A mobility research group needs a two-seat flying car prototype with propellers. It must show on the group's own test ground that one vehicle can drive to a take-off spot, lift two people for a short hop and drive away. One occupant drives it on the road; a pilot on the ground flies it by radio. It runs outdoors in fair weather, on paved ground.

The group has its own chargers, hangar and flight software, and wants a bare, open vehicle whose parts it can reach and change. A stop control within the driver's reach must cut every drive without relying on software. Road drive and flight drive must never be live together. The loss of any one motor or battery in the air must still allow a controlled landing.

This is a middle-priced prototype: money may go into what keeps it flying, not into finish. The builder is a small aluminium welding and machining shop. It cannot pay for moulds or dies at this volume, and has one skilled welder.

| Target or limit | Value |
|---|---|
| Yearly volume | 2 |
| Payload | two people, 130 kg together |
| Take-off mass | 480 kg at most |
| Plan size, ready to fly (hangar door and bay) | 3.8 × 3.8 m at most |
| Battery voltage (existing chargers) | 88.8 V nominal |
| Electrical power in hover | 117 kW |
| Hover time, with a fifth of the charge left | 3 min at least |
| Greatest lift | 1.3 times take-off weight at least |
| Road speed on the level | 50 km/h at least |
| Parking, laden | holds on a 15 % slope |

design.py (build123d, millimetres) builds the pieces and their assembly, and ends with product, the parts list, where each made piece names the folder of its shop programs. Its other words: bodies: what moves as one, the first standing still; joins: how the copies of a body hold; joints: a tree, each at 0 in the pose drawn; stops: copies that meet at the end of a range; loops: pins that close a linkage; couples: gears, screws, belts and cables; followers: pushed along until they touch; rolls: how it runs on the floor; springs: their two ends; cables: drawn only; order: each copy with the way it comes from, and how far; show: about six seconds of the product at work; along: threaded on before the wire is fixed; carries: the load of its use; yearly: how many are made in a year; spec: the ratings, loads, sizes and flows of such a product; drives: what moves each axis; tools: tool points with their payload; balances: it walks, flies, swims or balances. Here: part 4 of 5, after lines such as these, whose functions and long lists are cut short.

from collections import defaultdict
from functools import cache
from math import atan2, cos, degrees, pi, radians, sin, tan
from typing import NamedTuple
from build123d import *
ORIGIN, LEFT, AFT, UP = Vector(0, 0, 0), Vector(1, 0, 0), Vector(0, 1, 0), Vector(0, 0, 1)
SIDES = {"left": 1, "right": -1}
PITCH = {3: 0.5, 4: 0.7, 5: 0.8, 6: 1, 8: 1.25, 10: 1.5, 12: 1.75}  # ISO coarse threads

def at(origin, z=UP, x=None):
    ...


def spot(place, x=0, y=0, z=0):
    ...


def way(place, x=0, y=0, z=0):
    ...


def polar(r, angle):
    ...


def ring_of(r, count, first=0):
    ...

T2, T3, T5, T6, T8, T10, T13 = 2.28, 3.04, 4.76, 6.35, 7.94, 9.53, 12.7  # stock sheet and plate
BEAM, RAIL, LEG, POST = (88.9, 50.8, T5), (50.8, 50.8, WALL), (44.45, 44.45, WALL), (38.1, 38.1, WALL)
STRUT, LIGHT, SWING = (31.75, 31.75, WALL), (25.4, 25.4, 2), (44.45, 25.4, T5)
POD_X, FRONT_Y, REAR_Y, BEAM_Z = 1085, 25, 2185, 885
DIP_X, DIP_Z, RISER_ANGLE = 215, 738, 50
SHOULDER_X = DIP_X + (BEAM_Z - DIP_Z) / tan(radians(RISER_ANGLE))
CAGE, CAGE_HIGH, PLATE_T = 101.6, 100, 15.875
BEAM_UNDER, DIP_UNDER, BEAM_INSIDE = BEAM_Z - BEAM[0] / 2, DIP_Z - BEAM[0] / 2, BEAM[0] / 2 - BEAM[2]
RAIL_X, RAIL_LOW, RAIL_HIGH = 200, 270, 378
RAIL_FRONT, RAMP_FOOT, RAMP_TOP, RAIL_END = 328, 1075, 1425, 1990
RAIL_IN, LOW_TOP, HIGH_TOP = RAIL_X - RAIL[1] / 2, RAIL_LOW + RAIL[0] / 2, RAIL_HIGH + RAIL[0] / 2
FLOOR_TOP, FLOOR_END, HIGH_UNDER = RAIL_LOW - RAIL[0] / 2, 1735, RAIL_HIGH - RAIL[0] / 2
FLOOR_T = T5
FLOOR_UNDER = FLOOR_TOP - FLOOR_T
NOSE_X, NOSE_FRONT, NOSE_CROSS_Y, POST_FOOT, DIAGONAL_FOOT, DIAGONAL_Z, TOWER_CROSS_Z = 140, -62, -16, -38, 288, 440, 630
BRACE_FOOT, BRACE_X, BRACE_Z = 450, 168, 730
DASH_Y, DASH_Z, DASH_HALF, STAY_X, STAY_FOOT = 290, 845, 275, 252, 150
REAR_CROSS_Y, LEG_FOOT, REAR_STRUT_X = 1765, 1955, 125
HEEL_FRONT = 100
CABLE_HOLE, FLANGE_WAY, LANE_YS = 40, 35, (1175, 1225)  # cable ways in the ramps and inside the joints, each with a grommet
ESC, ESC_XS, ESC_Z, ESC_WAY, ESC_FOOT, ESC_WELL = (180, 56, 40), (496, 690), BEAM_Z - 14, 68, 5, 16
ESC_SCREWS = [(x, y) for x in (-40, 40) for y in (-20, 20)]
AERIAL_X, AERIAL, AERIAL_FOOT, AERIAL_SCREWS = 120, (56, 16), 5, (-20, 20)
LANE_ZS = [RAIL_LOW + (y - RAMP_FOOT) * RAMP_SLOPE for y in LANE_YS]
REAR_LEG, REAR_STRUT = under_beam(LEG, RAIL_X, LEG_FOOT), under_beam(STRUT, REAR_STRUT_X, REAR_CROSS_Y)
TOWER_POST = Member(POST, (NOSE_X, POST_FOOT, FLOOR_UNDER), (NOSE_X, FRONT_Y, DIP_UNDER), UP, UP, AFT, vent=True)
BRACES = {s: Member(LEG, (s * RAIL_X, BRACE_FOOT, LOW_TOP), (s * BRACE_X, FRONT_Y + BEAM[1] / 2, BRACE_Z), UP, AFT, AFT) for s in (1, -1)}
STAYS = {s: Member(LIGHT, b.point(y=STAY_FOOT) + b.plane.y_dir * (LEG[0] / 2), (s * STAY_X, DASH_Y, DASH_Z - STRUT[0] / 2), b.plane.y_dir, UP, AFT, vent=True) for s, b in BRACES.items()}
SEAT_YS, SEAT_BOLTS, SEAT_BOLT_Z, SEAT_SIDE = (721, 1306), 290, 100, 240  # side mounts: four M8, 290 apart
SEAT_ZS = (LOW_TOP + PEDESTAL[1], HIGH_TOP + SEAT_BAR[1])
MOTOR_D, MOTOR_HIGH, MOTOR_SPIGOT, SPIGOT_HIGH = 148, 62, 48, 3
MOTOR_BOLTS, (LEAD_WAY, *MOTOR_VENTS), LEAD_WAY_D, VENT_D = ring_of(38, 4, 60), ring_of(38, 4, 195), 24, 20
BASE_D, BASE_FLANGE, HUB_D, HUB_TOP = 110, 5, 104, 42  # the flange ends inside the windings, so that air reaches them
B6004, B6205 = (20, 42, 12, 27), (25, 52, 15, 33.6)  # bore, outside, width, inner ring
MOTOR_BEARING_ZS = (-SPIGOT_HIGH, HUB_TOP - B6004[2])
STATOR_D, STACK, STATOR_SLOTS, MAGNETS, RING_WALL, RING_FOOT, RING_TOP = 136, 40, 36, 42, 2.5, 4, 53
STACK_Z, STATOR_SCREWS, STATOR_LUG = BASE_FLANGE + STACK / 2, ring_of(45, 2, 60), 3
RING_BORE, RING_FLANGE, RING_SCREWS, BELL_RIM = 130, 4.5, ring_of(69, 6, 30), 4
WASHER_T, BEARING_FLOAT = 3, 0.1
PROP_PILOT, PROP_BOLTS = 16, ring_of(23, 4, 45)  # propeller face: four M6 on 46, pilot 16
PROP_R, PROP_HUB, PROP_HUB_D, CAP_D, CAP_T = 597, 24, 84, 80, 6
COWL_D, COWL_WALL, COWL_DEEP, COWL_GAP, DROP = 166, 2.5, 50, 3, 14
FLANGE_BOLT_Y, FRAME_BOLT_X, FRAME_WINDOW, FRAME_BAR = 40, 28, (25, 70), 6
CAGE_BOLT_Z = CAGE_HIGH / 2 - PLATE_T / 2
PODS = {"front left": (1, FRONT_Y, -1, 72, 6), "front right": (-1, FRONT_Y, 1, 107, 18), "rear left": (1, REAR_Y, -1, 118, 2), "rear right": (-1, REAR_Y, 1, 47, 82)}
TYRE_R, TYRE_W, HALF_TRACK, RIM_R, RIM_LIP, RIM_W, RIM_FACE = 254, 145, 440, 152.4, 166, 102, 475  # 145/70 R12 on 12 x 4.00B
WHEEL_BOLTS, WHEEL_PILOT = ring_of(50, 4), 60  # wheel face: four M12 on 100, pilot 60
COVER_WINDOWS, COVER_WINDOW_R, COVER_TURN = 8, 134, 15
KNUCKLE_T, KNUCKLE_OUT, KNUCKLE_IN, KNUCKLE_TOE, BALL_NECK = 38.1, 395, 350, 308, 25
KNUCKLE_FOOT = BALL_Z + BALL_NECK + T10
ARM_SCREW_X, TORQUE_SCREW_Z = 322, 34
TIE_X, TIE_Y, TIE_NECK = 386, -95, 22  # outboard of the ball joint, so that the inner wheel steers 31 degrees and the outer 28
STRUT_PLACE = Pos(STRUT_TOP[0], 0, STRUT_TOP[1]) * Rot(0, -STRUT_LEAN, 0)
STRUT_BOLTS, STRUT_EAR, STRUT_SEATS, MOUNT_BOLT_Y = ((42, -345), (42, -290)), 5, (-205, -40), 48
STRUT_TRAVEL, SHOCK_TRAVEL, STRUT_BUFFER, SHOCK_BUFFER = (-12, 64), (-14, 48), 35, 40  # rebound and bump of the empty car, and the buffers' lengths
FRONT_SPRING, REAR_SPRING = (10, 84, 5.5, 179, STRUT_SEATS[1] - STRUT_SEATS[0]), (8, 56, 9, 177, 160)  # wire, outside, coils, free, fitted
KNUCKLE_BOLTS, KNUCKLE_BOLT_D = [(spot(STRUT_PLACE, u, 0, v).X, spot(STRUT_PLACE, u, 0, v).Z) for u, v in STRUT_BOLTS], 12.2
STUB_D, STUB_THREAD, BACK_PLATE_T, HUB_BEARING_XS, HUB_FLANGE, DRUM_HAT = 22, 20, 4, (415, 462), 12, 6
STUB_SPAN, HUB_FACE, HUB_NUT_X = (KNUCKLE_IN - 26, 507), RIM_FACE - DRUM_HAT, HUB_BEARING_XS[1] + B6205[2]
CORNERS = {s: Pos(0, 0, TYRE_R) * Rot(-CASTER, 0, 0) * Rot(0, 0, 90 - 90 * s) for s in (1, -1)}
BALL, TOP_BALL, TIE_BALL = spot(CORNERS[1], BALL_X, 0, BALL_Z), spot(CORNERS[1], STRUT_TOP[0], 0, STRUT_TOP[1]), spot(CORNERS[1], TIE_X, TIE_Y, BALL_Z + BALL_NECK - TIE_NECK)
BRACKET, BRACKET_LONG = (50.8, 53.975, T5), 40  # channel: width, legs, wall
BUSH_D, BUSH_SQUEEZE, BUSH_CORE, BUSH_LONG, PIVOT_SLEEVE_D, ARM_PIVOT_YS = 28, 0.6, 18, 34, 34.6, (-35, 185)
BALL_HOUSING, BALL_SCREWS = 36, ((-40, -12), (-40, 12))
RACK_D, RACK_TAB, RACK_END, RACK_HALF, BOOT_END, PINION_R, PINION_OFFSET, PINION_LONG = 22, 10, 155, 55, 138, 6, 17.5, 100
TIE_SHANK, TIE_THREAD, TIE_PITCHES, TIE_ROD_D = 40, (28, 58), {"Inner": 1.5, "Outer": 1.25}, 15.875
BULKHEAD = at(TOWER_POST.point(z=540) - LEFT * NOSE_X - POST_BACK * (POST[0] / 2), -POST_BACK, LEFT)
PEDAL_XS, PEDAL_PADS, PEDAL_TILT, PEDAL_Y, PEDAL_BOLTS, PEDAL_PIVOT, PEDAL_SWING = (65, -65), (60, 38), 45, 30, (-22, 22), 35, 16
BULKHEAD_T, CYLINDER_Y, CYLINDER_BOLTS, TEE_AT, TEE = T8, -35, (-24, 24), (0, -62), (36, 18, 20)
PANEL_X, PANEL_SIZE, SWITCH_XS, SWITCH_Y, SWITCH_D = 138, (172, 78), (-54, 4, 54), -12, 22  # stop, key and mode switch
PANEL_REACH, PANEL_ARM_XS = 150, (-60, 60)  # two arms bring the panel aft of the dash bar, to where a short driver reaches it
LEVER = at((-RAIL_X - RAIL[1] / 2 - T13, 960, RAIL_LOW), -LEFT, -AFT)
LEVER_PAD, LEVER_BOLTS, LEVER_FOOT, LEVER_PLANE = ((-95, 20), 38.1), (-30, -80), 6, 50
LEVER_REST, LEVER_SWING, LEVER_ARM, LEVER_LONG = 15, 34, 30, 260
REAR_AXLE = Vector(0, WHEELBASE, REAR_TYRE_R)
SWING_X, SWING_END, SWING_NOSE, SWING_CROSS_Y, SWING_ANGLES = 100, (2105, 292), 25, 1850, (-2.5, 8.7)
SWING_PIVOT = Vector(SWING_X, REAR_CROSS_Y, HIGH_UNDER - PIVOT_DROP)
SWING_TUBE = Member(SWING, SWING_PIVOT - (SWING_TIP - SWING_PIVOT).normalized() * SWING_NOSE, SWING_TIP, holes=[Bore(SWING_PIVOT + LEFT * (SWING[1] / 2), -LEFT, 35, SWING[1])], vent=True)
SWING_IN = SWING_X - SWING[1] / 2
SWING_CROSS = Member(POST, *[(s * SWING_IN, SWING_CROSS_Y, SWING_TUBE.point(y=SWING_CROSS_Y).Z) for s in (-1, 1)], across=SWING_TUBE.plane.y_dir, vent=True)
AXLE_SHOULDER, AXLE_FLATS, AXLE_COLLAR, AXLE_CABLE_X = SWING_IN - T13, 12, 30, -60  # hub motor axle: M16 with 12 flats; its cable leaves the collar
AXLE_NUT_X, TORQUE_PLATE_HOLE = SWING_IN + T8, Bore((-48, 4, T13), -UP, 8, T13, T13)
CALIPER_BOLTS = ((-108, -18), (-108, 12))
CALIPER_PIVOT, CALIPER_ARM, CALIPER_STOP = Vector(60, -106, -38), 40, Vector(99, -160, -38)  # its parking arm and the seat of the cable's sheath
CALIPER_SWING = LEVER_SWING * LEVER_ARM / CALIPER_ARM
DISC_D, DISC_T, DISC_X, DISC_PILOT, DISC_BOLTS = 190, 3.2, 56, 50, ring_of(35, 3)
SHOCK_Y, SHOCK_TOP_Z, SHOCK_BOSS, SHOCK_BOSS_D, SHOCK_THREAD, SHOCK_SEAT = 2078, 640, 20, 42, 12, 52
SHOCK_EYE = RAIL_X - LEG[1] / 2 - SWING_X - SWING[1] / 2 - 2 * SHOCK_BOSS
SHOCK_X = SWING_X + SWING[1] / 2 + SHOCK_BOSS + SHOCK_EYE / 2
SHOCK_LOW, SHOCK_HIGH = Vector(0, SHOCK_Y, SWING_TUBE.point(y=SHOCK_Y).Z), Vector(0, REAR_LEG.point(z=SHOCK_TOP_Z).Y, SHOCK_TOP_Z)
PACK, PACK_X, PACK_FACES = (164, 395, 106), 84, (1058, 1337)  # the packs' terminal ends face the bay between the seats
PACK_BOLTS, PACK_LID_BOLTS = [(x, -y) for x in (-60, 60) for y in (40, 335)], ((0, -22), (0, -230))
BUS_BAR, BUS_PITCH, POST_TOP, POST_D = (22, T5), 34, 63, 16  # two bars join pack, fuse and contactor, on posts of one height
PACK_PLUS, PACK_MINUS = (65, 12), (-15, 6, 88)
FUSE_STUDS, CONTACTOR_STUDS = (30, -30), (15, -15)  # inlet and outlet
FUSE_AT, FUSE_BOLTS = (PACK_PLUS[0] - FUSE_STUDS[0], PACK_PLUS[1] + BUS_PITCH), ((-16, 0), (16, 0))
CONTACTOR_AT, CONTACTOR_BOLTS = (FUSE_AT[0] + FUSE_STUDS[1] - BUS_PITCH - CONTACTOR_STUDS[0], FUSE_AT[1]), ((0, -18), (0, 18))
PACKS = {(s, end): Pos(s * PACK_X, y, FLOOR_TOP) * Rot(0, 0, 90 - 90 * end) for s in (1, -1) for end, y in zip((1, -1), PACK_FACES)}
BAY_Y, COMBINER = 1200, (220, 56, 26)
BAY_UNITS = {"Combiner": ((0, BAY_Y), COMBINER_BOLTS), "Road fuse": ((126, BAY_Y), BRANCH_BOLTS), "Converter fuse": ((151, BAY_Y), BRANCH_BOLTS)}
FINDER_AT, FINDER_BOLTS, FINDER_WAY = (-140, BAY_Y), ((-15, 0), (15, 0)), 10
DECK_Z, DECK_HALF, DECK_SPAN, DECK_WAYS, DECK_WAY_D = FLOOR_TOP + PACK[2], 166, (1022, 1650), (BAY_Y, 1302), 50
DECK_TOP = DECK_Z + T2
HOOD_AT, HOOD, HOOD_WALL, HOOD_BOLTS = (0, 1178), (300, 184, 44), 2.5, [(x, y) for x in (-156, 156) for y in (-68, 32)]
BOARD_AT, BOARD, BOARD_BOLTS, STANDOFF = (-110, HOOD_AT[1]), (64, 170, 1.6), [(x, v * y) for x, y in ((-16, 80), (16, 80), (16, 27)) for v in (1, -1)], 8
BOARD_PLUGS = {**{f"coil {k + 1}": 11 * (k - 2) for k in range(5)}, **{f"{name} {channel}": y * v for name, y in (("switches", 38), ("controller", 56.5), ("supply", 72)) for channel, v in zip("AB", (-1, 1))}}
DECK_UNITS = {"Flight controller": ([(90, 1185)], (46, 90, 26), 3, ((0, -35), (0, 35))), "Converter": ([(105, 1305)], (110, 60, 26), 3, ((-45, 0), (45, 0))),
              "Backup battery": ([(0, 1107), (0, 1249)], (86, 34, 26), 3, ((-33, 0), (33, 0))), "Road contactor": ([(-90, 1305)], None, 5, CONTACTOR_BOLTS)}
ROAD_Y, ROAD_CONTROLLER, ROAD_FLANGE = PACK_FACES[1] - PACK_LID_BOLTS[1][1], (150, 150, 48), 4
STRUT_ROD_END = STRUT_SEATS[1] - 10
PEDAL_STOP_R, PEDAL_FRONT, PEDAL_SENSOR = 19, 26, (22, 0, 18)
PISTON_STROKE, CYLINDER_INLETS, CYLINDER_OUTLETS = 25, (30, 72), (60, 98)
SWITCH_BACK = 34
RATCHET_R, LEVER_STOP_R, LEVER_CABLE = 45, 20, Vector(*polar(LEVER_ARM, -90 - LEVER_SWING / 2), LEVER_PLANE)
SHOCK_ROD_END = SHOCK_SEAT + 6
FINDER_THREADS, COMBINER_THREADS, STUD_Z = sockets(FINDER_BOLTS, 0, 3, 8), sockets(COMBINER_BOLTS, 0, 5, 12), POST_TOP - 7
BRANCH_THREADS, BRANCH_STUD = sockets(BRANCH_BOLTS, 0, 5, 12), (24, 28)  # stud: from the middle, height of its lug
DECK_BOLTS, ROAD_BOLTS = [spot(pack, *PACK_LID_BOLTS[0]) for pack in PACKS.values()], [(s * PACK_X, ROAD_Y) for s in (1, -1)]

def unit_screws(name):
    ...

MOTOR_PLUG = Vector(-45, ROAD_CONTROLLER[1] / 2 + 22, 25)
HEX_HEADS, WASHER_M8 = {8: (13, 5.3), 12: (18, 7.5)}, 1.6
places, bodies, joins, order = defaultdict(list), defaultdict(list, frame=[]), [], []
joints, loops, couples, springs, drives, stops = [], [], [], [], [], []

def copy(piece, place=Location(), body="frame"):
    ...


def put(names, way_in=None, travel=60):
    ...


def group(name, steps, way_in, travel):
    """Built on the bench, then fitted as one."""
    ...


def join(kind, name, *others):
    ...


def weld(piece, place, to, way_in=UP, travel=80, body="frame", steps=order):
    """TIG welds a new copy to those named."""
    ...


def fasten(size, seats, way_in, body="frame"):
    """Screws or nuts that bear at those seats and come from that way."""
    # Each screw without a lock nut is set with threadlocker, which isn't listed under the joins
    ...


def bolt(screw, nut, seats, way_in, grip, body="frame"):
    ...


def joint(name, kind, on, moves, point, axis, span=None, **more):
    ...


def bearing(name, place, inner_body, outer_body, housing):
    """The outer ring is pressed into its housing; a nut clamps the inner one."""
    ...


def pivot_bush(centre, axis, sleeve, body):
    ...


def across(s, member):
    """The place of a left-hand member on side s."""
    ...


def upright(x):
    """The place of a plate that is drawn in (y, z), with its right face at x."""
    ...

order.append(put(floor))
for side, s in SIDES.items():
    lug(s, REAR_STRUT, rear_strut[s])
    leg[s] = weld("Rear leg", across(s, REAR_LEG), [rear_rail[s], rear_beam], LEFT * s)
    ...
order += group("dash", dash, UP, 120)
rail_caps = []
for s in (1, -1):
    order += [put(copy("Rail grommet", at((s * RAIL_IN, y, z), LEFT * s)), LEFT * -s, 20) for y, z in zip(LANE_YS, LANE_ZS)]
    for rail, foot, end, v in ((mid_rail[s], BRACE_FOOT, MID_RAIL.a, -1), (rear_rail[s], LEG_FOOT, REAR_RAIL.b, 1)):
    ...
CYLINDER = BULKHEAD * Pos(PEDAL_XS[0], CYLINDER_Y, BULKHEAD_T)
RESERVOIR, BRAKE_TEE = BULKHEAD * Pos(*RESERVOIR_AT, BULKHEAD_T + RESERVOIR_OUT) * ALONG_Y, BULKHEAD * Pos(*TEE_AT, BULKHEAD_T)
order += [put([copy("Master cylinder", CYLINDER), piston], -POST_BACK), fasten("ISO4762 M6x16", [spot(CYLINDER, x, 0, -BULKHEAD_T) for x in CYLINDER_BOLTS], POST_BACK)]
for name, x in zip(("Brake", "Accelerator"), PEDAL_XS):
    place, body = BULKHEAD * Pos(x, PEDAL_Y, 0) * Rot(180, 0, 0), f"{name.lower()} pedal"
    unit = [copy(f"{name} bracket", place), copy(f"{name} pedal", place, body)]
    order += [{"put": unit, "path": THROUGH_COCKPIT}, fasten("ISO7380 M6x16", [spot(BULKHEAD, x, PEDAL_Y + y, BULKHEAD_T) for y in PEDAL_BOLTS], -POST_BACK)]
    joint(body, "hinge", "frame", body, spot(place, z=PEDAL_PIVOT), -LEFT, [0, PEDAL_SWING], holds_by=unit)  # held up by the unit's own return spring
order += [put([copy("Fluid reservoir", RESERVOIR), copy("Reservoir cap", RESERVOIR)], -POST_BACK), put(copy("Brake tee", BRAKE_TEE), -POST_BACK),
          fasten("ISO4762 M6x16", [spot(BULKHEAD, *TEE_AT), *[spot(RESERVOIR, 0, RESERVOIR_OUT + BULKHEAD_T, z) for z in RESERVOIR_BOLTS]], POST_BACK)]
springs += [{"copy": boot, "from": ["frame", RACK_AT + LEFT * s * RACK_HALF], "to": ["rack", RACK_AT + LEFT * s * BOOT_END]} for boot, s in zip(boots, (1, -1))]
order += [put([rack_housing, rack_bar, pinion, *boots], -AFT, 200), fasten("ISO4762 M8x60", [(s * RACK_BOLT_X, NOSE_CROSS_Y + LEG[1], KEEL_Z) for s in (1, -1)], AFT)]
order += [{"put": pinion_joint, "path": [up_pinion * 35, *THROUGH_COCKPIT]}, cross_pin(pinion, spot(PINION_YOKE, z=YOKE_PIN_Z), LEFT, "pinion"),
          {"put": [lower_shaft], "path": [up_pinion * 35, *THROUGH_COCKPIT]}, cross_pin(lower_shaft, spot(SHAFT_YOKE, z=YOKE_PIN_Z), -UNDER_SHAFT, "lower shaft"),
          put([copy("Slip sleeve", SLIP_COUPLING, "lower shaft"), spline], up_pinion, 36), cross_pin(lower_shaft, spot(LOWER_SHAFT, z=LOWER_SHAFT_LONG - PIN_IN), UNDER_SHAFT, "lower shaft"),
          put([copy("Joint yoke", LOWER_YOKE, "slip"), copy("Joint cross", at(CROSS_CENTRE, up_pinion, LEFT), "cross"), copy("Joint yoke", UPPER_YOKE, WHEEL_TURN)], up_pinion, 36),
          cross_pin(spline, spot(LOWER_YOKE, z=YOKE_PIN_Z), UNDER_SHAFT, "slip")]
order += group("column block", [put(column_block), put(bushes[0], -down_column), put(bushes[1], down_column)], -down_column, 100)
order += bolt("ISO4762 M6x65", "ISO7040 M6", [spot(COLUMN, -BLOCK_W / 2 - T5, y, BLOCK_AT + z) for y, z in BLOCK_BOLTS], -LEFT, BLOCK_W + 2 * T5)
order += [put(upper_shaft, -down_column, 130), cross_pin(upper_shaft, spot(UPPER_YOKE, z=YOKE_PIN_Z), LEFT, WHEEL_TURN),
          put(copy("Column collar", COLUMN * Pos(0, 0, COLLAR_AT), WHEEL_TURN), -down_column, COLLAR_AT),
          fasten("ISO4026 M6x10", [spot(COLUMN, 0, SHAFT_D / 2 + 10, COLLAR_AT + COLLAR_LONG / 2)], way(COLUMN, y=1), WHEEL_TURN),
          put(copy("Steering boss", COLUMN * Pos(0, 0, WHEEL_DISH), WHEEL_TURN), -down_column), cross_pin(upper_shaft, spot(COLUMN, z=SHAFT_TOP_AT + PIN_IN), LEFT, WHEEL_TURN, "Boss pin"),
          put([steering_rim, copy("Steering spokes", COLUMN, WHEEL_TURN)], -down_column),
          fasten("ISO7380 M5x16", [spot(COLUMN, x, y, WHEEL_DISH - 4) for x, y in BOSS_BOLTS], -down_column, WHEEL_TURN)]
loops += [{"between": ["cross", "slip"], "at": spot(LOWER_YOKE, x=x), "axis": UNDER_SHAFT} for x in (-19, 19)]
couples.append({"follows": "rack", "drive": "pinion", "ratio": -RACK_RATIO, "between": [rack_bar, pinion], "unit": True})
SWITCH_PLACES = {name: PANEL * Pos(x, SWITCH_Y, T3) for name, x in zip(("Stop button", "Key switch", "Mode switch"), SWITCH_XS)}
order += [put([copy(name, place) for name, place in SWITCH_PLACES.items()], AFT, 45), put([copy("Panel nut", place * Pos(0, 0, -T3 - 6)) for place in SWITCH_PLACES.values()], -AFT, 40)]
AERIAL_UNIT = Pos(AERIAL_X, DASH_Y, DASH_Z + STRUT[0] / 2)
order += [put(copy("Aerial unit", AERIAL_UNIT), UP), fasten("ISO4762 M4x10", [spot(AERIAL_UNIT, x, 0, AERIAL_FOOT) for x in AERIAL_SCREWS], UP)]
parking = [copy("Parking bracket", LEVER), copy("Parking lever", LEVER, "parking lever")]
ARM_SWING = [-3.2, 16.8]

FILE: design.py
for side, s in SIDES.items():
    corner, out = CORNERS[s], LEFT * s
    arm_body, knuckle_body, rod_body, tie_body, wheel_body = (f"{side} {part}" for part in ("control arm", "knuckle", "strut rod", "tie rod", "wheel"))
    ball, top, tie_out = (Vector(s * p.X, p.Y, p.Z) for p in (BALL, TOP_BALL, TIE_BALL))
    tie_in, kingpin, strut = Vector(s * RACK_END, tie_out.Y, tie_out.Z), way(corner, z=1), corner * STRUT_PLACE
    axle = at((0, 0, TYRE_R), out, kingpin)

    arm = copy("Control arm", at(ball - UP * s * (T10 / 2), UP * s, out), arm_body)
    steps, pivots = [put(arm)], [Vector(s * NOSE_X, y, BALL.Z) for y in ARM_PIVOT_YS]
    sleeves = [weld("Arm sleeve", at(p - AFT * (BUSH_LONG / 2), AFT), [arm], -out, 30, arm_body, steps) for p in pivots]
    steps += [pivot_bush(p, AFT, sleeve, arm_body) for p, sleeve in zip(pivots, sleeves)]

    knuckle, stub = copy("Knuckle", corner, knuckle_body), copy("Stub axle", axle, knuckle_body)
    upright_steps = [put(knuckle), put(copy("Brake plate", axle, knuckle_body), out), fasten("ISO4762 M10x20", [spot(corner, KNUCKLE_OUT + BACK_PLATE_T, 0, TORQUE_SCREW_Z)], out, knuckle_body),
                     put(stub, out, 110), fasten("ISO10511 M20x1.5", [spot(corner, KNUCKLE_IN)], -out, knuckle_body),
                     put(copy("Steering arm", at(spot(corner, z=KNUCKLE_FOOT - T10 * (s > 0)), kingpin * s, out), knuckle_body), -kingpin),
                     fasten("ISO7380 M10x25", [spot(corner, ARM_SCREW_X, 0, KNUCKLE_FOOT - T10)], -kingpin, knuckle_body)]
    steps += [put([copy("Ball stud", at(ball, kingpin, out), knuckle_body), copy("Ball housing", at(ball, UP, out), arm_body)], -UP, 70),
              fasten("ISO4762 M8x16", [ball + Vector(s * x, y, -T10 / 2 - 6) for x, y in BALL_SCREWS], -UP, arm_body), *group(f"{side} upright", upright_steps, kingpin, 60)]
    strut_body, strut_rod, strut_cap = copy("Strut body", strut, knuckle_body), copy("Strut rod", strut, rod_body), copy("Strut cap", strut, rod_body)
    spring = copy("Front spring", strut * Pos(0, 0, STRUT_SEATS[0]), knuckle_body)
    up_strut = way(strut, z=1)
    stop = join("press", copy("Front buffer", at(spot(strut, z=STRUT_ROD_END), -up_strut), rod_body), strut_rod)
    steps += group(f"{side} strut", [put([strut_body, strut_rod]), put(stop, up_strut), put(spring, up_strut, 190), put([strut_cap, copy("Top mount", Pos(top))], up_strut, 30)], -out, 80)
    steps += bolt("ISO4762 M12x65", "ISO7040 M12", [spot(corner, x, s * (KNUCKLE_T / 2 + STRUT_EAR), z) for x, z in KNUCKLE_BOLTS], way(corner, y=s), KNUCKLE_T + 2 * STRUT_EAR, knuckle_body)
    order += group(f"{side} corner", steps, out, 150)
    order += bolt("ISO4762 M12x70", "ISO7040 M12", [p + AFT * (BRACKET[0] / 2) for p in pivots], AFT, BRACKET[0])
    order.append(fasten("ISO4762 M8x20", [(top.X, top.Y + v * MOUNT_BOLT_Y, DIP_UNDER) for v in (1, -1)], UP))
    ends = ((tie_in, 1, RACK_TAB, "rack"), (tie_out, -1, T10, knuckle_body))
    steps = [put(copy("Tie rod", at(tie_in + out * TIE_SHANK, out), tie_body))]
    for (end, pitch), (centre, v, _, body) in zip(TIE_PITCHES.items(), ends):
        rod_end = [put([copy(f"{end} rod end", at(centre, kingpin, out * v), tie_body), copy(f"{end} rod end stud", at(centre, kingpin, out), body)]),
                   put(copy(f"ISO4035 M10x{pitch}", at(centre + out * v * TIE_SHANK, out * -v), tie_body), out * v, 30)]
        steps += group(f"{side} {end.lower()} rod end", rod_end, out * -v, 30)
    order += [*group(tie_body, steps, -kingpin, 80), *[fasten("ISO7040 M10", [centre + kingpin * (TIE_NECK + grip)], kingpin, body) for centre, _, grip, body in ends]]

    wheel = at((0, 0, TYRE_R), out, UP) * Rot(0, 0, -s * COVER_TURN)
    hub = copy("Wheel hub", wheel, wheel_body)
    inner, outer = [bearing("Wheel bearing", wheel * Pos(0, 0, x), knuckle_body, wheel_body, hub) for x in HUB_BEARING_XS]
    order += group(f"{side} hub", [put(hub), put(inner, -out, 30), put(copy("Hub spacer", wheel * Pos(0, 0, HUB_BEARING_XS[0] + B6205[2]), knuckle_body), out), put(outer, out, 30)], out, 105)
    rim, tyre_copy, cover = [copy(piece, wheel * Pos(0, 0, HALF_TRACK), wheel_body) for piece in ("Front rim", "Front tyre", "Wheel cover")]
    order += [put(copy("Hub washer", axle * Pos(0, 0, HUB_NUT_X), knuckle_body), out, 40), fasten("ISO10511 M20x1.5", [spot(axle, z=HUB_NUT_X + WASHER_T)], out, knuckle_body),
              put(copy("Brake drum", wheel, wheel_body), out, 120), put([rim, tyre_copy], out, 150),
              fasten("ISO4017 M12x25", [spot(wheel, x, y, RIM_FACE + 4) for x, y in WHEEL_BOLTS], out, wheel_body), put(join("snap", cover, rim), out, 40)]

    joint(f"{side} suspension", "hinge", "frame", arm_body, pivots[0], AFT * -s, ARM_SWING, holds_by=[spring, strut_cap])
    joint(f"{side} ball joint", "ball", arm_body, knuckle_body, ball, (top - ball).normalized(), {"tilt": [-20, 20], "lean": [-20, 20], "turn": [-34, 34]})
    joint(f"{side} strut", "slide", knuckle_body, rod_body, top, -up_strut, list(STRUT_TRAVEL))
    joint(f"{side} tie rod", "ball", "rack", tie_body, tie_in, out, {"tilt": [-20, 20], "lean": [-20, 20], "turn": [-5, 5]})
    joint(f"{side} wheel", "hinge", knuckle_body, wheel_body, Vector(s * HALF_TRACK, 0, TYRE_R), LEFT)
    loops += [{"between": [rod_body, "frame"], "at": top, "axis": UP, "type": "ball"}, {"between": [tie_body, knuckle_body], "at": tie_out, "axis": UP, "type": "ball"}]
    springs.append({"copy": spring, "from": [knuckle_body, spot(strut, z=STRUT_SEATS[0])], "to": [rod_body, spot(strut, z=STRUT_SEATS[1])]})

# ---------------------------------------------------------------- rear corner
swing_cross = copy("Swing cross", SWING_CROSS.place, "swing arm")
steps, bush_steps, pivots = [put(swing_cross)], [], {s: Vector(s * SWING_X, SWING_PIVOT.Y, SWING_PIVOT.Z) for s in (1, -1)}
for s in (1, -1):
    swing_tube = weld("Swing tube", across(s, SWING_TUBE), [swing_cross], LEFT * s, 40, "swing arm", steps)
    sleeve = weld("Swing sleeve", at(pivots[s] - LEFT * (BUSH_LONG / 2), LEFT), [swing_tube], LEFT * s, 40, "swing arm", steps)
    weld("Dropout", Pos(REAR_AXLE) * upright(s * (SWING_IN - T13 / 2) - T13 / 2), [swing_tube], LEFT * -s, 30, "swing arm", steps)
    weld("Shock boss", at(SHOCK_LOW + LEFT * s * (SWING_X + SWING[1] / 2), LEFT * s), [swing_tube], LEFT * s, 30, "swing arm", steps)
    weld("Swing cap", at((s * SWING_X, *SWING_END), SWING_TUBE.axis, SWING_TUBE.plane.y_dir), [swing_tube], SWING_TUBE.axis, 30, "swing arm", steps)
    bush_steps.append(pivot_bush(pivots[s], LEFT * s, sleeve, "swing arm"))
order += group("swing arm", steps + bush_steps, -UP, 80)
for s in (1, -1):
    order += bolt("ISO4762 M12x70", "ISO7040 M12", [pivots[s] - LEFT * s * (BRACKET[0] / 2)], LEFT * -s, BRACKET[0])
joint("rear suspension", "hinge", "frame", "swing arm", Vector(0, SWING_PIVOT.Y, SWING_PIVOT.Z), LEFT, list(SWING_ANGLES))
up_shock = (SHOCK_HIGH - SHOCK_LOW).normalized()
for side, s in SIDES.items():
    body, rod_body, low, high = f"{side} shock", f"{side} shock rod", SHOCK_LOW + LEFT * s * SHOCK_X, SHOCK_HIGH + LEFT * s * SHOCK_X
    shock = at(low, up_shock, LEFT)
    shock_body, shock_rod, spring = copy("Shock body", shock, body), copy("Shock rod", shock, rod_body), copy("Rear spring", shock * Pos(0, 0, SHOCK_SEAT), body)
    stop = join("press", copy("Rear buffer", shock * Pos(0, 0, SHOCK_ROD_END), rod_body), shock_rod)
    order += group(body, [put([shock_body, shock_rod]), put(stop, -up_shock), put(spring, -up_shock, 190), put(copy("Shock foot", shock, rod_body), -up_shock, 30)], AFT, 150)
    order += [put(copy("Shoulder screw", at(centre + LEFT * v * (SHOCK_EYE / 2), LEFT * v), on), LEFT * v, 50) for centre, v, on in ((low, s, "swing arm"), (high, -s, "frame"))]
    joint(body, "hinge", "frame", body, high, LEFT, [-4, 4])
    joint(rod_body, "slide", body, rod_body, low, up_shock, list(SHOCK_TRAVEL))
    loops.append({"between": [rod_body, "swing arm"], "at": low, "axis": LEFT})
    springs.append({"copy": spring, "from": [rod_body, spot(shock, z=SHOCK_SEAT)], "to": [body, spot(shock, z=SHOCK_SEAT + REAR_SPRING[4])]})
REAR_WHEEL = at(REAR_AXLE, LEFT, UP)
hub_motor = [copy("Hub motor stator", REAR_WHEEL, "swing arm"), *[copy(piece, REAR_WHEEL, "rear wheel") for piece in ("Hub motor rotor", "Rear rim", "Rear tyre")]]
CALIPER_LEVER = Pos(REAR_AXLE + CALIPER_PIVOT) * Rot(0, 0, CALIPER_SWING / 2)
caliper = [copy("Brake caliper", Pos(REAR_AXLE), "swing arm"), copy("Caliper arm", CALIPER_LEVER, "caliper arm")]
brake = [put(copy("Brake disc", REAR_WHEEL * Pos(0, 0, DISC_X), "rear wheel")), put(caliper, -AFT, 40)]
order += group("rear wheel", [put(hub_motor), *group("rear brake", brake, LEFT, 70),
                              fasten("ISO7380 M6x16", [spot(REAR_WHEEL, x, y, DISC_X + DISC_T) for x, y in DISC_BOLTS], LEFT, "rear wheel")], AFT, 400)
for s in (1, -1):
    nut_seat = REAR_AXLE + LEFT * s * AXLE_NUT_X
    order += [put(copy("Torque plate", Pos(REAR_AXLE) * upright(s * (AXLE_NUT_X - T8 / 2) - T8 / 2), "swing arm"), LEFT * s, 40),
              fasten("ISO7380 M8x20", [nut_seat + Vector(0, *TORQUE_PLATE_HOLE.at[:2])], LEFT * s, "swing arm"), fasten("ISO10511 M16", [nut_seat], LEFT * s, "swing arm")]
order.append(fasten("ISO4762 M8x25", [REAR_AXLE + Vector(SWING_IN, y, z) for y, z in CALIPER_BOLTS], LEFT, "swing arm"))
joint("rear wheel", "hinge", "swing arm", "rear wheel", REAR_AXLE, LEFT)
joint("caliper arm", "hinge", "swing arm", "caliper arm", CALIPER_LEVER.position, -UP, [0, CALIPER_SWING])
couples.append({"follows": "caliper arm", "drive": "parking lever", "ratio": LEVER_ARM / CALIPER_ARM, "cable": True})
# 655 rpm is 60 km/h, on the straight: so narrow a tricycle lifts its inner wheel at 0.4 g. Without power the wheel runs free; pedal and lever brake it.
drives.append({"joint": "rear wheel", "by": hub_motor[:2], "rated": 70, "peak": 150, "speed": 3930})

# ---------------------------------------------------------------- pods
# At 430 kg (pieces, cables and two people) it hovers with the upper rotors at 2,850 rpm and 40 N m (11.9 kW), and the lower at 3,330 rpm and 39 N m (13.5 kW).
# 1.43 times that lift takes 3,450 rpm and 60 N m above, 3,900 rpm and 53 N m below; at 54 rpm/V the motors give this from 80 V. Rated for five minutes.
ROTOR_RATED, ROTOR_PEAK, ROTOR_SPEED = 42, 62, 23400
POD_PLACES, caps = {}, []
for pod, (s, y, upper_hand, *blade_angles) in PODS.items():
    centre, out = Pos(s * POD_X, y, BEAM_Z) * Rot(0, 0, 90 - 90 * s), LEFT * s
    for esc_x in ESC_XS:
        controller = at((s * esc_x, y + BEAM[1] / 2, ESC_Z), AFT, LEFT)
        order += [put([copy("Beam grommet", controller * Pos(x, 0, -BEAM[2])) for x in (-ESC_WAY, ESC_WAY)], AFT, 20), put(copy("Rotor controller", controller), AFT),
                  fasten("ISO4762 M4x10", [spot(controller, *screw, ESC_FOOT) for screw in ESC_SCREWS], AFT)]
    for level, v, blade_angle in zip(("upper", "lower"), (1, -1), blade_angles):
        name, flip, hand, dropped = f"{pod} {level} rotor", Rot(90 - 90 * v, 0, 0), upper_hand * v, v < 0
        POD_PLACES[pod, level] = centre * flip
        plate = centre * flip * Pos(0, 0, CAGE_HIGH / 2)
        motor, away = plate * Pos(0, 0, DROP * dropped), UP * v
        rotor = at(motor.position, away, way(Rot(0, 0, blade_angle), 1))
        base, shaft = copy("Motor base", motor), copy("Motor shaft", rotor, name)
        low, high = [bearing("Motor bearing", motor * Pos(0, 0, z), name, "frame", base) for z in MOTOR_BEARING_ZS]
        stator, bell, magnets = join("glue", copy("Stator", motor), base), join("press", copy("Motor bell", rotor, name), shaft), copy("Magnet ring", rotor, name)
        steps = [put(base), put(high, away, 20), put(copy("Motor spacer", motor * Pos(0, 0, MOTOR_BEARING_ZS[0] + B6004[2]), name), -away, 40), put(low, -away, 20), put(stator, away, 45),
                 fasten("ISO7380 M5x12", [spot(motor, sx, sy, HUB_TOP + STATOR_LUG) for sx, sy in STATOR_SCREWS], away), put(shaft, away, 85),
                 put(copy("Motor washer", motor * Pos(0, 0, -SPIGOT_HIGH - WASHER_T), name), -away, 30), fasten("ISO10511 M16x1.5", [spot(motor, z=-SPIGOT_HIGH - WASHER_T)], -away, name)]
        ring_screws = fasten("ISO7380 M4x8", [spot(rotor, rx, ry, RING_TOP + BELL_RIM) for rx, ry in RING_SCREWS], away, name)
        steps += group(f"{name} bell", [put(bell), put(magnets, -away, 20), ring_screws], away, 90)
        if dropped:
            drop_ring = copy("Drop ring", motor)
            steps += group(f"{name} cowl", [put(drop_ring), put(join("glue", copy("Motor cowl", motor), drop_ring), away, 20)], -away, 90)
        steps += [put(copy("Motor plate", plate), -away, 40), fasten("ISO4762 M8x45" if dropped else "ISO4762 M8x30", [spot(plate, bx, by, -PLATE_T) for bx, by in MOTOR_BOLTS], -away)]
        order += group(f"{name} motor", steps, away, 70)
        order.append(fasten("ISO4762 M8x20", [spot(plate, -CAGE / 2 - T8, side * FLANGE_BOLT_Y, -PLATE_T / 2) for side in (1, -1)], -out))
        blades = Pos(spot(rotor, z=MOTOR_HIGH + PROP_HUB / 2)) * Rot(0, 0, blade_angle)
        caps += [put(copy("Anticlockwise propeller" if hand > 0 else "Clockwise propeller", blades, name), away, 45), put(copy("Propeller cap", rotor * Pos(0, 0, MOTOR_HIGH + PROP_HUB), name), away, 20),
                 fasten("ISO4762 M6x45", [spot(rotor, bx, by, MOTOR_HIGH + PROP_HUB + CAP_T) for bx, by in PROP_BOLTS], away, name)]
        joint(name, "hinge", "frame", name, motor.position, UP * hand)
        drives.append({"joint": name, "by": [stator, magnets], "rated": ROTOR_RATED, "peak": ROTOR_PEAK, "speed": ROTOR_SPEED})
    for turn in (-90, 0, 90):
        face = centre * Rot(0, 0, turn)
        frame = at(spot(face, CAGE / 2), way(face, 1), way(face, 0, 1))
        order += [put(copy("Cage frame", frame), way(face, 1), 40), fasten("ISO7380 M5x16", [spot(frame, a * FRAME_BOLT_X, b * CAGE_BOLT_Z, T6) for a in (1, -1) for b in (1, -1)], way(face, 1))]

# ---------------------------------------------------------------- supply, avionics and seats
order += rail_caps
for pack in PACKS.values():
    for piece, origin, bolts, screw in (("Battery pack", (0, 0), PACK_BOLTS, "ISO7380 M6x16"), ("Fuse", FUSE_AT, FUSE_BOLTS, "ISO7380 M5x16"), ("Contactor", CONTACTOR_AT, CONTACTOR_BOLTS, "ISO7380 M5x16")):
        order += [put(copy(piece, pack * Pos(*origin)), UP, 170), fasten(screw, [spot(pack * Pos(*origin), x, y, -FLOOR_T) for x, y in bolts], -UP)]
    bars = [pack * Pos(*PACK_PLUS, POST_TOP) * Rot(0, 0, 90), pack * Pos(CONTACTOR_AT[0] + CONTACTOR_STUDS[0], CONTACTOR_AT[1], POST_TOP)]
    order += [put([copy("Bus bar", bar) for bar in bars], UP), fasten("ISO4762 M8x16", [spot(bar, x, 0, BUS_BAR[1]) for bar in bars for x in (0, BUS_PITCH)], UP)]
for name, (centre, bolts) in BAY_UNITS.items():
    order += [put(copy(name, Pos(*centre, FLOOR_TOP)), UP, 170), fasten("ISO7380 M5x16", [spot(Pos(*centre, FLOOR_UNDER), x, y) for x, y in bolts], -UP)]
FINDER = at((*FINDER_AT, FLOOR_UNDER), -UP, LEFT)
order += [put(copy("Range finder", FINDER), -UP, 30), fasten("ISO4762 M3x10", [spot(FINDER, x, y, -FLOOR_T) for x, y in FINDER_BOLTS], UP)]
deck = copy("Deck", Pos(0, 0, DECK_Z))
board_posts = [Vector(BOARD_AT[0] + x, BOARD_AT[1] + y, DECK_Z) for x, y in BOARD_BOLTS]
hood_posts = [Vector(HOOD_AT[0] + x, HOOD_AT[1] + y, DECK_Z) for x, y in HOOD_BOLTS]
steps = [put(deck), put([join("press", copy(f"STANDOFF M3x{STANDOFF}", Pos(p)), deck) for p in board_posts], -UP, 20),
         put([join("press", copy("CLINCH M4", at(p, -UP)), deck) for p in hood_posts], -UP, 20), put([copy("Deck grommet", Pos(0, y, DECK_Z)) for y in DECK_WAYS], UP, 20),
         put(copy("Interlock board", Pos(*BOARD_AT, DECK_Z + STANDOFF)), UP, 30), fasten("ISO4762 M3x6", [p + UP * (STANDOFF + BOARD[2]) for p in board_posts], UP)]
for name, (centres, _, d, _) in DECK_UNITS.items():
    steps += [put([copy(name, Pos(*centre, DECK_TOP)) for centre in centres], UP), fasten(f"ISO4762 M{d}x10", [(x, y, DECK_Z) for x, y in unit_screws(name)], -UP)]
order += [*group("deck", steps, UP, 100), fasten("ISO7380 M5x12", [(p.X, p.Y, DECK_TOP) for p in DECK_BOLTS], UP),
          put(copy("Road controller", Pos(0, ROAD_Y, DECK_TOP)), UP), fasten("ISO7380 M5x16", [(x, y, DECK_TOP + ROAD_FLANGE) for x, y in ROAD_BOLTS], UP),
          put(copy("Avionics hood", Pos(*HOOD_AT, DECK_TOP)), UP), fasten("ISO4762 M4x10", [p + UP * (T2 + 4) for p in hood_posts], UP)]
for y, z in zip(SEAT_YS, SEAT_ZS):
    order.append(put([copy("Seat mount", Pos(s * SEAT_SIDE, y + SEAT_BOLTS / 2, z) * Rot(0, 0, 90 - 90 * s)) for s in (1, -1)], UP))
    feet = [Vector(s * RAIL_X, y + dy, z + T5) for s in (1, -1) for dy in (0, SEAT_BOLTS)]
    order.append(fasten("ISO4017 M8x20", feet, UP))
    if y == SEAT_YS[0]:
        order += [{"put": [copy("ISO7040 M8", at(foot - UP * (T5 + T3), -UP))], "path": [[0, 0, -20], [foot.X, 0, 0]]} for foot in feet]
seats = [copy("Seat", Pos(0, y, z)) for y, z in zip(SEAT_YS, SEAT_ZS)]
for seat, y, z in list(zip(seats, SEAT_YS, SEAT_ZS))[::-1]:
    order.append(put(seat, UP, 300))
    for s in (1, -1):
        sides = [Vector(s * (SEAT_SIDE + T5), y + dy, z + SEAT_BOLT_Z) for dy in (0, SEAT_BOLTS)]
        order += [fasten("ISO7089 M8", sides, LEFT * s), fasten("ISO4017 M8x20", [p + LEFT * s * WASHER_M8 for p in sides], LEFT * s)]
order += [put(parking, -LEFT), fasten("ISO4762 M8x16", [spot(LEVER, x, 0, LEVER_FOOT) for x in LEVER_BOLTS], -LEFT), *caps]


# ================================================================ electrics and brake lines
# 88.8 V (100.8 full), four rails, isolated from the frame: pack (29 Ah; 330 A in hover, for four minutes; 660 A peak) with its service plug
#   -> 105 mm2 bar -> 630 A fuse -> bar -> 500 A contactor -> two rotor controllers on diagonally opposite arms, each by a pair of 35 mm2 (165 A in hover,
#   330 A peak) inside rail, brace or leg, and beam. The two pairs of an arm lie crosswise, so that their fields cancel. Each controller feeds its stator by
#   three leads of 35 mm2 (225 A in hover, 350 A peak) and reads its thermistor. All power cores are silicone, for 180 C; a hover warms them by 60 K at most.
#   Each contactor closes its precharge relay first; off, both are open and the arms are dead. Each pack has its own charging socket.
# 88.8 V road drive: all four main fuses -> 10 mm2 -> combiner, whose diodes draw on the fullest pack and so keep the four level -> 100 A fuse -> road contactor
#   -> pair of 10 mm2 (50 A, 100 A peak) -> road controller -> keyed plug -> hub motor's phases and Hall sensors in one cable. The rotors' contactors stay open.
# 12 V, two channels A and B, each enough alone (1.5 A): combiner -> 3 A fuse -> one half of the converter, which only the key wakes -> that channel's backup battery
#   -> its 5 A fuse on the interlock board -> its own cable, A on the left and B on the right -> its pole of the key -> 1.5 A fuse -> its input of the flight controller.
# Stop circuit, per channel: key -> stop button -> mode switch -> FLY, the four rotor contactors, or ROAD, the road contactor; never both, and no software is in it.
#   Each coil (0.25 A) takes both channels, each through a 0.5 A fuse and a diode: an open plug, fuse or contact drops no coil, and a shorted coil only its own.
# Signals: CAN and PWM from the flight controller to both controllers of each arm and to the road controller; pack monitors, range finder, and the aerial unit on
#   the dash bar, far from the bay, to the flight controller; accelerator (5 V) and brake switch, which cuts the drive, to the road controller.
#   It is flown over the radio link. The rotors have no encoders and no brakes.
# Brakes: tandem master cylinder (53 bar at 500 N on the pedal); one circuit -> tee -> both front drums, the other -> rear caliper: 2.5 kN at the tyres.
# Studs wear insulating boots, the cores in the tubes a braided sleeve, and open runs are tied to the frame every 200 mm; these aren't drawn
POWER_D, ROAD_D, SIGNAL_D, CORE = 10.4, 6.2, 5, 5.3
RED, BLACK, GREY = "red rubber", "black rubber", "grey rubber"
cables = []


def cable(d, finish, corners, on=(), radius=None):
    """Straight runs between the corners, joined by bends of a little over three diameters; `on` names the bodies of the first corners."""
    corners, radius = [Vector(p) for p in corners], radius or 3.1 * d
    runs = [(b - a).normalized() for a, b in zip(corners, corners[1:])]
    carriers = [*on, *["frame"] * len(corners)]
    through = [[carriers[0], corners[0], runs[0]]]
    for body, corner, before, after in zip(carriers[1:], corners[1:], runs, runs[1:]):
        half = radians(before.get_angle(after)) / 2
        if half > 0.01:
            through += [[body, corner - before * (radius * tan(half)), before],
                        [body, corner + (after - before).normalized() * (radius / cos(half) - radius), (before + after).normalized()],
                        [body, corner + after * (radius * tan(half)), after]]
    cables.append({"d": d, "finish": finish, "through": through + [[carriers[len(corners) - 1], corners[-1], runs[-1]]]})


def in_bundle(middle, offset):
    """The corners of a core that keeps its place beside the middle line of a bundle."""
    middle = [Vector(p) for p in middle]
    runs, corners = [(b - a).normalized() for a, b in zip(middle, middle[1:])], [middle[0] + offset]
    for corner, run, onward in zip(middle[1:], runs, [*runs[1:], runs[-1]]):
        corners.append(corners[-1] + run * ((corner - corners[-1]).dot(run + onward) / run.dot(run + onward)))
    return corners


STRIP_Z = BEAM_INSIDE - 11  # cables pass the lightening holes along the floor and the roof of an arm
# The middle lines of the left front and left rear bundles, from the ramp to the arm; they cross each grommet nearly square
BUNDLES = {True: [(RAIL_X + 6, RAMP_FOOT, RAIL_LOW), (RAIL_X, BRACE_FOOT + 13, RAIL_LOW - 6), (RAIL_X - 1, BRACE_FOOT - 10, LOW_TOP + 21), BRACES[1].point(y=130),
                  (BRACE_X - 5, FRONT_Y + 38, BRACE_Z - 6), (BRACE_X + 5, FRONT_Y - 2, BRACE_Z + 9), (DIP_X + 36, FRONT_Y, DIP_Z + 7), (SHOULDER_X + 6, FRONT_Y, BEAM_Z - 26)],
           False: [(RAIL_X, RAMP_TOP, RAIL_HIGH), (RAIL_X, LEG_FOOT - 12, RAIL_HIGH - 4), (RAIL_X, LEG_FOOT + 11, HIGH_TOP + 26), REAR_LEG.point(z=BEAM_UNDER - 20) + AFT * 4,
                   (RAIL_X, REAR_Y + 6, BEAM_Z + 4), (SHOULDER_X + 6, REAR_Y, BEAM_Z)]}


def terminal(s, y, x, dx, dz):
    """Two corners by which a core leaves the arm at y, through the grommet at x, for a controller's terminal box."""
    return [(s * (x + dx), y - 6, ESC_Z + dz), (s * (x + dx), y + BEAM[1] / 2 + ESC_WELL, ESC_Z + dz)]


def way_to_arm(s, front, u, v):
    """From the hole in the ramp to a controller, for the core that lies u aft of and v above the middle of its bundle."""
    y, lane, outer = FRONT_Y if front else REAR_Y, (LANE_YS[not front], LANE_ZS[not front]), u < 0
    *trunk, end = in_bundle([(RAIL_IN, *lane), (RAIL_X + 9, *lane), *BUNDLES[front]], Vector(0, u, v))
    trunk, pair = [Vector(s * p.X, p.Y, p.Z) for p in trunk[1:]], v if front else -v
    if outer:  # it passes the inner controller under the roof
        high = BEAM_Z + STRIP_Z
        return [*trunk, (s * (end.X + 44), y + pair, high), (s * (ESC_XS[1] - ESC_WAY - 90), y + pair, high), *terminal(s, y, ESC_XS[1] - ESC_WAY, 3, pair)]
    return [*trunk, (s * (end.X + 20), y - 6, ESC_Z + pair), *terminal(s, y, ESC_XS[0] - ESC_WAY, 3 if u else -7, pair)]


def on_pack(key, origin, x=0, y=0, z=0):
    return spot(PACKS[key] * Pos(*origin), x, y, z)


def bay_unit(name, x, y, z):
    return spot(Pos(*BAY_UNITS[name][0], FLOOR_TOP), x, y, z)


def branch_stud(name, end):
    return bay_unit(name, 0, end * (BRANCH_STUD[0] + 6), BRANCH_STUD[1])


def through_deck(x, y, high, below, way_y=BAY_Y):
    """Two corners of a cable that comes up through a grommet of the deck."""
    return [(x, way_y + y, below), (x, way_y + y, DECK_TOP + high)]


def unit_face(name, x, y, z, k=0):
    """A point on a unit of the deck; x and y run from -1 to 1 across it."""
    centres, (long, wide, _), *_ = DECK_UNITS[name]
    return Vector(centres[k][0] + x * long / 2, centres[k][1] + y * wide / 2, DECK_TOP + z)


def to_flight_controller(x, y, below):
    """Up through the front grommet and into its face; the cables that rise further from it pass over the others."""
    high = 23 - x
    return [*through_deck(x, y, high, below), (unit_face("Flight controller", -1, 0, 0).X, BAY_Y + y, DECK_TOP + high)]


PLUG_Z, LOW_WAY, HIGH_WAY = DECK_Z + STANDOFF + BOARD[2] + 3, FLOOR_TOP + 38, DECK_Z - 14  # in the bay small cables run under and over the power cores


def from_plug(name):
    mouth = Vector(BOARD_AT[0] + BOARD[0] / 2, BOARD_AT[1] + BOARD_PLUGS[name], PLUG_Z)
    return [mouth, mouth + LEFT * 14]


def down_from_plug(name, x, y, below):
    return [*from_plug(name), *through_deck(x, y, 12 - x / 2, below)[::-1]]


# ---------------------------------------------------------------- rotors
for s in (1, -1):
    for front in (True, False):
        for end in (1, -1):
            key, u = (s * end if front else -s * end, end), -end * CORE
            for v, finish, source in ((CORE * end, RED, on_pack(key, (CONTACTOR_AT[0] + CONTACTOR_STUDS[1], CONTACTOR_AT[1]), *polar(POST_D / 2, 50), STUD_Z)), (-CORE * end, BLACK, on_pack(key, PACK_MINUS))):
                path, clear = way_to_arm(s, front, u, v), [source + AFT * end * 56] * (finish == BLACK)
                cable(POWER_D, finish, [source, *clear, (source.X, LANE_YS[not front] + u, LANE_ZS[not front] + v), *path])
        path, y = way_to_arm(s, front, 2.1 * CORE, 0), (-1 if front else 1) * (6 + 3 * s)
        cable(SIGNAL_D, GREY, [*to_flight_controller(3, y, path[0].Z)[::-1], (s * 110, LANE_YS[not front] + 2.1 * CORE, LANE_ZS[not front]), *path])

for (pod, level), place in POD_PLACES.items():
    s, y, *_ = PODS[pod]
    lower, strip = level == "lower", 4 - STRIP_Z
    box = ESC_XS[lower] + ESC_WAY
    to_motor = [(box + 60 - POD_X, -6 * way(place, y=1).Y, strip), (*LEAD_WAY, strip), (*LEAD_WAY, CAGE_HIGH / 2 + DROP * lower + HUB_TOP + 0.5)]
    middle = [*terminal(s, y, box, 0, 0)[::-1], *[spot(place, *p) for p in to_motor]]
    for d, finish, (a, b) in [*[(POWER_D, BLACK, lead) for lead in ring_of(6.05, 3, 30)], (3, GREY, polar(8, -30))]:
        cable(d, finish, in_bundle(middle, Vector(s * a, 0, b)))
    if lower:
        cable(SIGNAL_D, GREY, [(s * (x + v * ESC[0] / 2), y + BEAM[1] / 2 + ESC[2] / 2, ESC_Z) for x, v in zip(ESC_XS, (1, -1))])

# ---------------------------------------------------------------- the bay: coils, monitors, and each pack's share of the road drive
for k, key in enumerate(sorted(PACKS, key=lambda key: -key[1])):
    s, end = key
    coil_plug, monitor, y = on_pack(key, CONTACTOR_AT, 0, 28, LOW_WAY - FLOOR_TOP), on_pack(key, (4 - PACK[0] / 2, 0, LOW_WAY - FLOOR_TOP + 4)), 6 * k - 9
    cable(4, GREY, [*down_from_plug(f"coil {k + 1}", -15, y, LOW_WAY), coil_plug + AFT * end * 30, coil_plug])
    cable(3, GREY, [monitor, monitor + AFT * end * 110, *to_flight_controller(15, y, monitor.Z)])
    for finish, source, x in ((RED, on_pack(key, FUSE_AT, FUSE_STUDS[1], POST_D / 2, 44), 0), (BLACK, on_pack(key, PACK_MINUS, 0, 0, -7), -7)):
        inlet = bay_unit("Combiner", source.X + end * x, -end * COMBINER[1] / 2, 14)
        cable(ROAD_D, finish, [source, source + AFT * end * (14 if finish == RED else 62), inlet - AFT * end * 16, inlet])
cable(3, GREY, [(*FINDER_AT, FLOOR_UNDER), (*FINDER_AT, LOW_WAY - 5), *to_flight_controller(9, -3, LOW_WAY - 5)])

# ---------------------------------------------------------------- road drive
ROAD_FRONT, ROAD_CONTACTOR = ROAD_Y - ROAD_CONTROLLER[1] / 2, Pos(*DECK_UNITS["Road contactor"][0][0], DECK_TOP)
for name, d, x, out in (("Road fuse", ROAD_D, 30, 24), ("Converter fuse", 3, 45, 31)):
    outlet, stud = bay_unit("Combiner", x, -COMBINER[1] / 2, 7), branch_stud(name, -1)
    cable(d, RED, [outlet, outlet - AFT * out, (stud.X, outlet.Y - out, stud.Z), stud])
road_in, road_out = spot(ROAD_CONTACTOR, CONTACTOR_STUDS[0] + POST_D / 2, 0, STUD_Z), spot(ROAD_CONTACTOR, CONTACTOR_STUDS[1], POST_D / 2, STUD_Z)
converter_in = unit_face("Converter", -1, 0, 12)
for d, finish, start, x, y, onward in (
        (ROAD_D, RED, branch_stud("Road fuse", 1), -3, 3, [road_in]),
        (ROAD_D, BLACK, bay_unit("Combiner", 4, COMBINER[1] / 2, 14), -3, 11, [(-3, ROAD_FRONT, DECK_TOP + 22)]),
        (3, RED, branch_stud("Converter fuse", 1), 14, 6, [converter_in + AFT * 3]),
        (3, BLACK, bay_unit("Combiner", 20, COMBINER[1] / 2, 14), 14, 11, [converter_in + AFT * 8])):
    turn = Vector(start.X, BAY_Y + 52 + 7 * (d < ROAD_D), start.Z)
    across_bay = [(x + 6, turn.Y, start.Z)] * (finish == RED)
    cable(d, finish, [start, turn, *across_bay, (x + 6, turn.Y + 4, HIGH_WAY - 9), *through_deck(x, y, Vector(onward[0]).Z - DECK_TOP, HIGH_WAY - 9, DECK_WAYS[1]), *onward])
cable(ROAD_D, RED, [road_out, road_out + AFT * 50, (-30, ROAD_FRONT - 50, DECK_TOP + 22), (-30, ROAD_FRONT, DECK_TOP + 22)])
cable(4, GREY, [*down_from_plug("coil 5", -9, 15, HIGH_WAY), *through_deck(-14, 3, 14, HIGH_WAY, DECK_WAYS[1]), spot(ROAD_CONTACTOR, 28, 0, 14)])
cable(4, GREY, [*to_flight_controller(9, 15, HIGH_WAY)[::-1], *through_deck(5, 14, 14, HIGH_WAY, DECK_WAYS[1]), (5, ROAD_FRONT, DECK_TOP + 14)])
motor_plug = Vector(0, ROAD_Y, DECK_TOP) + MOTOR_PLUG
cable(13, BLACK, [*[REAR_AXLE + Vector(p) for p in ((AXLE_CABLE_X, -AXLE_COLLAR / 2, 0), (AXLE_CABLE_X, -60, 0), (-64, -105, -42), (-95, -190, -42))],
                  (-45, 1812, 250), (-45, 1812, 428), (-45, 1730, 428), (-45, 1695, motor_plug.Z), motor_plug], ["swing arm"] * 4)

# ---------------------------------------------------------------- the two 12 V channels, and what runs to the dash and the pedals
GUTTER_X, GUTTER_Z = (PACK_X + PACK[0] / 2 + RAIL_IN) / 2, FLOOR_TOP + 3  # between the packs and the rails
stop_back, key_back, mode_back = [spot(place, z=-SWITCH_BACK) for place in SWITCH_PLACES.values()]


def up_to_dash(s, lift):
    """Along a gutter, and up the inner side of a brace and its stay."""
    beside_brace = [BRACES[s].point(y=y) + BRACES[s].plane.y_dir * (lift + out) - LEFT * s * (LEG[1] / 2 + 4) for y, out in ((BRACE_FOOT - 10, 0), (STAY_FOOT + 30, LEG[0] / 2))]
    return [(s * GUTTER_X, BAY_Y - 12, LOW_WAY), (s * GUTTER_X, BAY_Y - 80, GUTTER_Z + lift), (s * GUTTER_X, BRACE_FOOT + 50, GUTTER_Z + lift), *beside_brace,
            STAYS[s].point(z=DASH_Z - 70) - LEFT * s * 26 - AFT * lift]


for k, (channel, s) in enumerate(zip("AB", (1, -1))):
    outlet, battery_in = unit_face("Converter", -1, k / 5 - 0.6, 16), unit_face("Backup battery", -0.1, s, 16, k)
    cable(4, RED, [outlet, *through_deck(12, outlet.Y - DECK_WAYS[1], 16, HIGH_WAY, DECK_WAYS[1])[::-1], *through_deck(battery_in.X, -15 * s, 16, HIGH_WAY), battery_in])
    mouth = from_plug(f"supply {channel}")[0]
    cable(4, RED, [(unit_face("Backup battery", -1, 0, 0).X, mouth.Y, PLUG_Z), mouth])
    inlet = unit_face("Flight controller", -1, -0.9 * s, PLUG_Z - DECK_TOP)
    cable(4, GREY, [*from_plug(f"controller {channel}"), (-45, inlet.Y, PLUG_Z), inlet])
    along_dash = [(x, DASH_Y - 34, DASH_Z - 10) for x in (-200, stop_back.X - 60)] * (s < 0)
    back = stop_back + LEFT * s * 4
    cable(SIGNAL_D, BLACK, [*down_from_plug(f"switches {channel}", -9, -6 * s, LOW_WAY), *up_to_dash(s, 0), *along_dash, back - AFT * (PANEL_REACH + 24), back])
    for a, b in ((stop_back, key_back), (key_back, mode_back)):
        cable(3, BLACK, [p + UP * s * 4 for p in (a - LEFT * 7, a - LEFT * 7 - AFT * 12, b + LEFT * 7 - AFT * 12, b + LEFT * 7)])
aerial_lead = spot(AERIAL_UNIT, 0, -AERIAL[0] / 2, 6)
cable(4, GREY, [*to_flight_controller(9, -9, LOW_WAY + 5)[::-1], *up_to_dash(1, 5), aerial_lead - AFT * 22, aerial_lead])
for k, x in enumerate(PEDAL_XS):
    sensor, lane, z = spot(BULKHEAD, x + PEDAL_SENSOR[0], PEDAL_Y, -PEDAL_SENSOR[2]), -112 + 5 * k, GUTTER_Z + 6 + 5 * k
    above = PEDAL_Y + 40
    over_pedals = [spot(BULKHEAD, x + PEDAL_SENSOR[0] + 14, y, -PEDAL_SENSOR[2] + 6 * k) for y in (PEDAL_Y, above)] + [spot(BULKHEAD, lane, y, -PEDAL_SENSOR[2] + 6 * k) for y in (above, -265)]
    cable(4, BLACK, [sensor, *over_pedals, (lane, HEEL_FRONT, GUTTER_Z), (lane, 400, GUTTER_Z), (-GUTTER_X + 8, 600, z + 6), (-GUTTER_X, 640, z), (-GUTTER_X, 1380, z),
                     (-GUTTER_X, 1440 + 6 * k, DECK_TOP + 12), (-55 - 6 * k, 1440 + 6 * k, DECK_TOP + 12), (-55 - 6 * k, ROAD_FRONT, DECK_TOP + 12)])

# ---------------------------------------------------------------- brakes
for z, side_of_tank in zip(CYLINDER_INLETS, (-10, 10)):
    feed, inlet = spot(RESERVOIR, 24, -side_of_tank, 10), spot(CYLINDER, -7, 20, z)
    cable(8, BLACK, [feed, feed + LEFT * 15, inlet - LEFT * 15, inlet])
cable(4.8, BLACK, [spot(CYLINDER, -14, 0, CYLINDER_OUTLETS[0]), spot(CYLINDER, -32, 0, CYLINDER_OUTLETS[0]), spot(BRAKE_TEE, 0, 0, TEE[2] + 18), spot(BRAKE_TEE, z=TEE[2])])
for side, s in SIDES.items():
    inlet, outlet = Vector(s * KNUCKLE_OUT, -50, TYRE_R + 58), spot(BRAKE_TEE, s * 11, -TEE[1] / 2, TEE[2] / 2)
    cable(7, BLACK, [inlet, inlet - LEFT * s * 40, (s * 250, -105, 400), (s * 90, -75, 420), outlet - TOWER_POST.axis * 40, outlet], [f"{side} knuckle"] * 2)
caliper_port, rear_outlet = REAR_AXLE + Vector(66, -118, 0), spot(CYLINDER, 14, 0, CYLINDER_OUTLETS[1])
cable(4.8, BLACK, [caliper_port, caliper_port - AFT * 22, (98, 1985, 245), (98, 1900, 255), (GUTTER_X, 1790, GUTTER_Z + 11), (GUTTER_X, 620, GUTTER_Z + 11), (112, 440, GUTTER_Z), (112, 10, GUTTER_Z),
                   spot(BULKHEAD, 112, -110, 0), rear_outlet + LEFT * 33, rear_outlet], ["swing arm"] * 4)
sheath_seat, lever_seat = REAR_AXLE + CALIPER_STOP, spot(LEVER, -100, LEVER_CABLE.Y, LEVER_PLANE)
cable(5, BLACK, [(sheath_seat.X, spot(CALIPER_LEVER, CALIPER_ARM, -8).Y, sheath_seat.Z), sheath_seat, sheath_seat - AFT * 50, (sheath_seat.X, 1805, 222), (-240, 1805, 250), (-240, 1400, 252),
                 lever_seat + AFT * 60, lever_seat, spot(LEVER, *LEVER_CABLE)], ["caliper arm", "swing arm", "swing arm", *["frame"] * 5, "parking lever"], radius=80)
cables[-1]["through"].insert(1, ["swing arm", sheath_seat, -AFT])
cables[-1]["through"].insert(-1, ["frame", lever_seat, -AFT])

# ================================================================ the product
AL, AL_SHEET, STEEL = "aluminium 6061-T6", "aluminium 5052-H32", "structural steel S355"


def made(material, finish, *names):
    return {name: {"folder": name.lower().replace(" ", "_"), "material": material, "finish": finish} for name in names}


def bought(what, material, finish, grams, holes=(), studs=(), fine=None):
    """A unit that is sold as such, with its tapped holes and its threaded studs (diameter, from, to)."""
    pitch = PITCH | {16: 2, SWITCH_D: 1}
    threads = [{"male": False, "d": h.d, "pitch": pitch[h.d], "from": h.at, "to": Vector(h.at) + Vector(h.along) * h.tap} for h in holes]
    threads += [{"male": True, "d": d, "pitch": fine or pitch[d], "from": a, "to": b} for d, a, b in studs]
    return {"bought": what, "material": material, "finish": finish, "grams": grams, **({"threads": threads} if threads else {})}


STRUT_UNIT, MOUNT_UNIT, SHOCK_UNIT = "MacPherson strut damper, 76 stroke", "pillow-ball top mount with seat", "coil-over damper, 346 between eyes, 62 stroke"
RACK_UNIT, BRAKE_UNIT, MASTER_UNIT = "steering rack set, 38 mm a turn, with boots", "hydraulic drum brake 180", "tandem master cylinder 19 mm with return spring"
HUB_UNIT, WHEEL_UNIT, HELM_UNIT = "hub motor wheel 88 V 4 kW with Hall sensors and tyre 130/70-12", "wheel 12x4.00B with tyre 145/70 R12", "steering wheel 335, six holes on 70"
BRAKE_PEDAL, ACCELERATOR = "hanging brake pedal with return spring and brake switch", "accelerator pedal 5 V with Hall sensor and return spring"
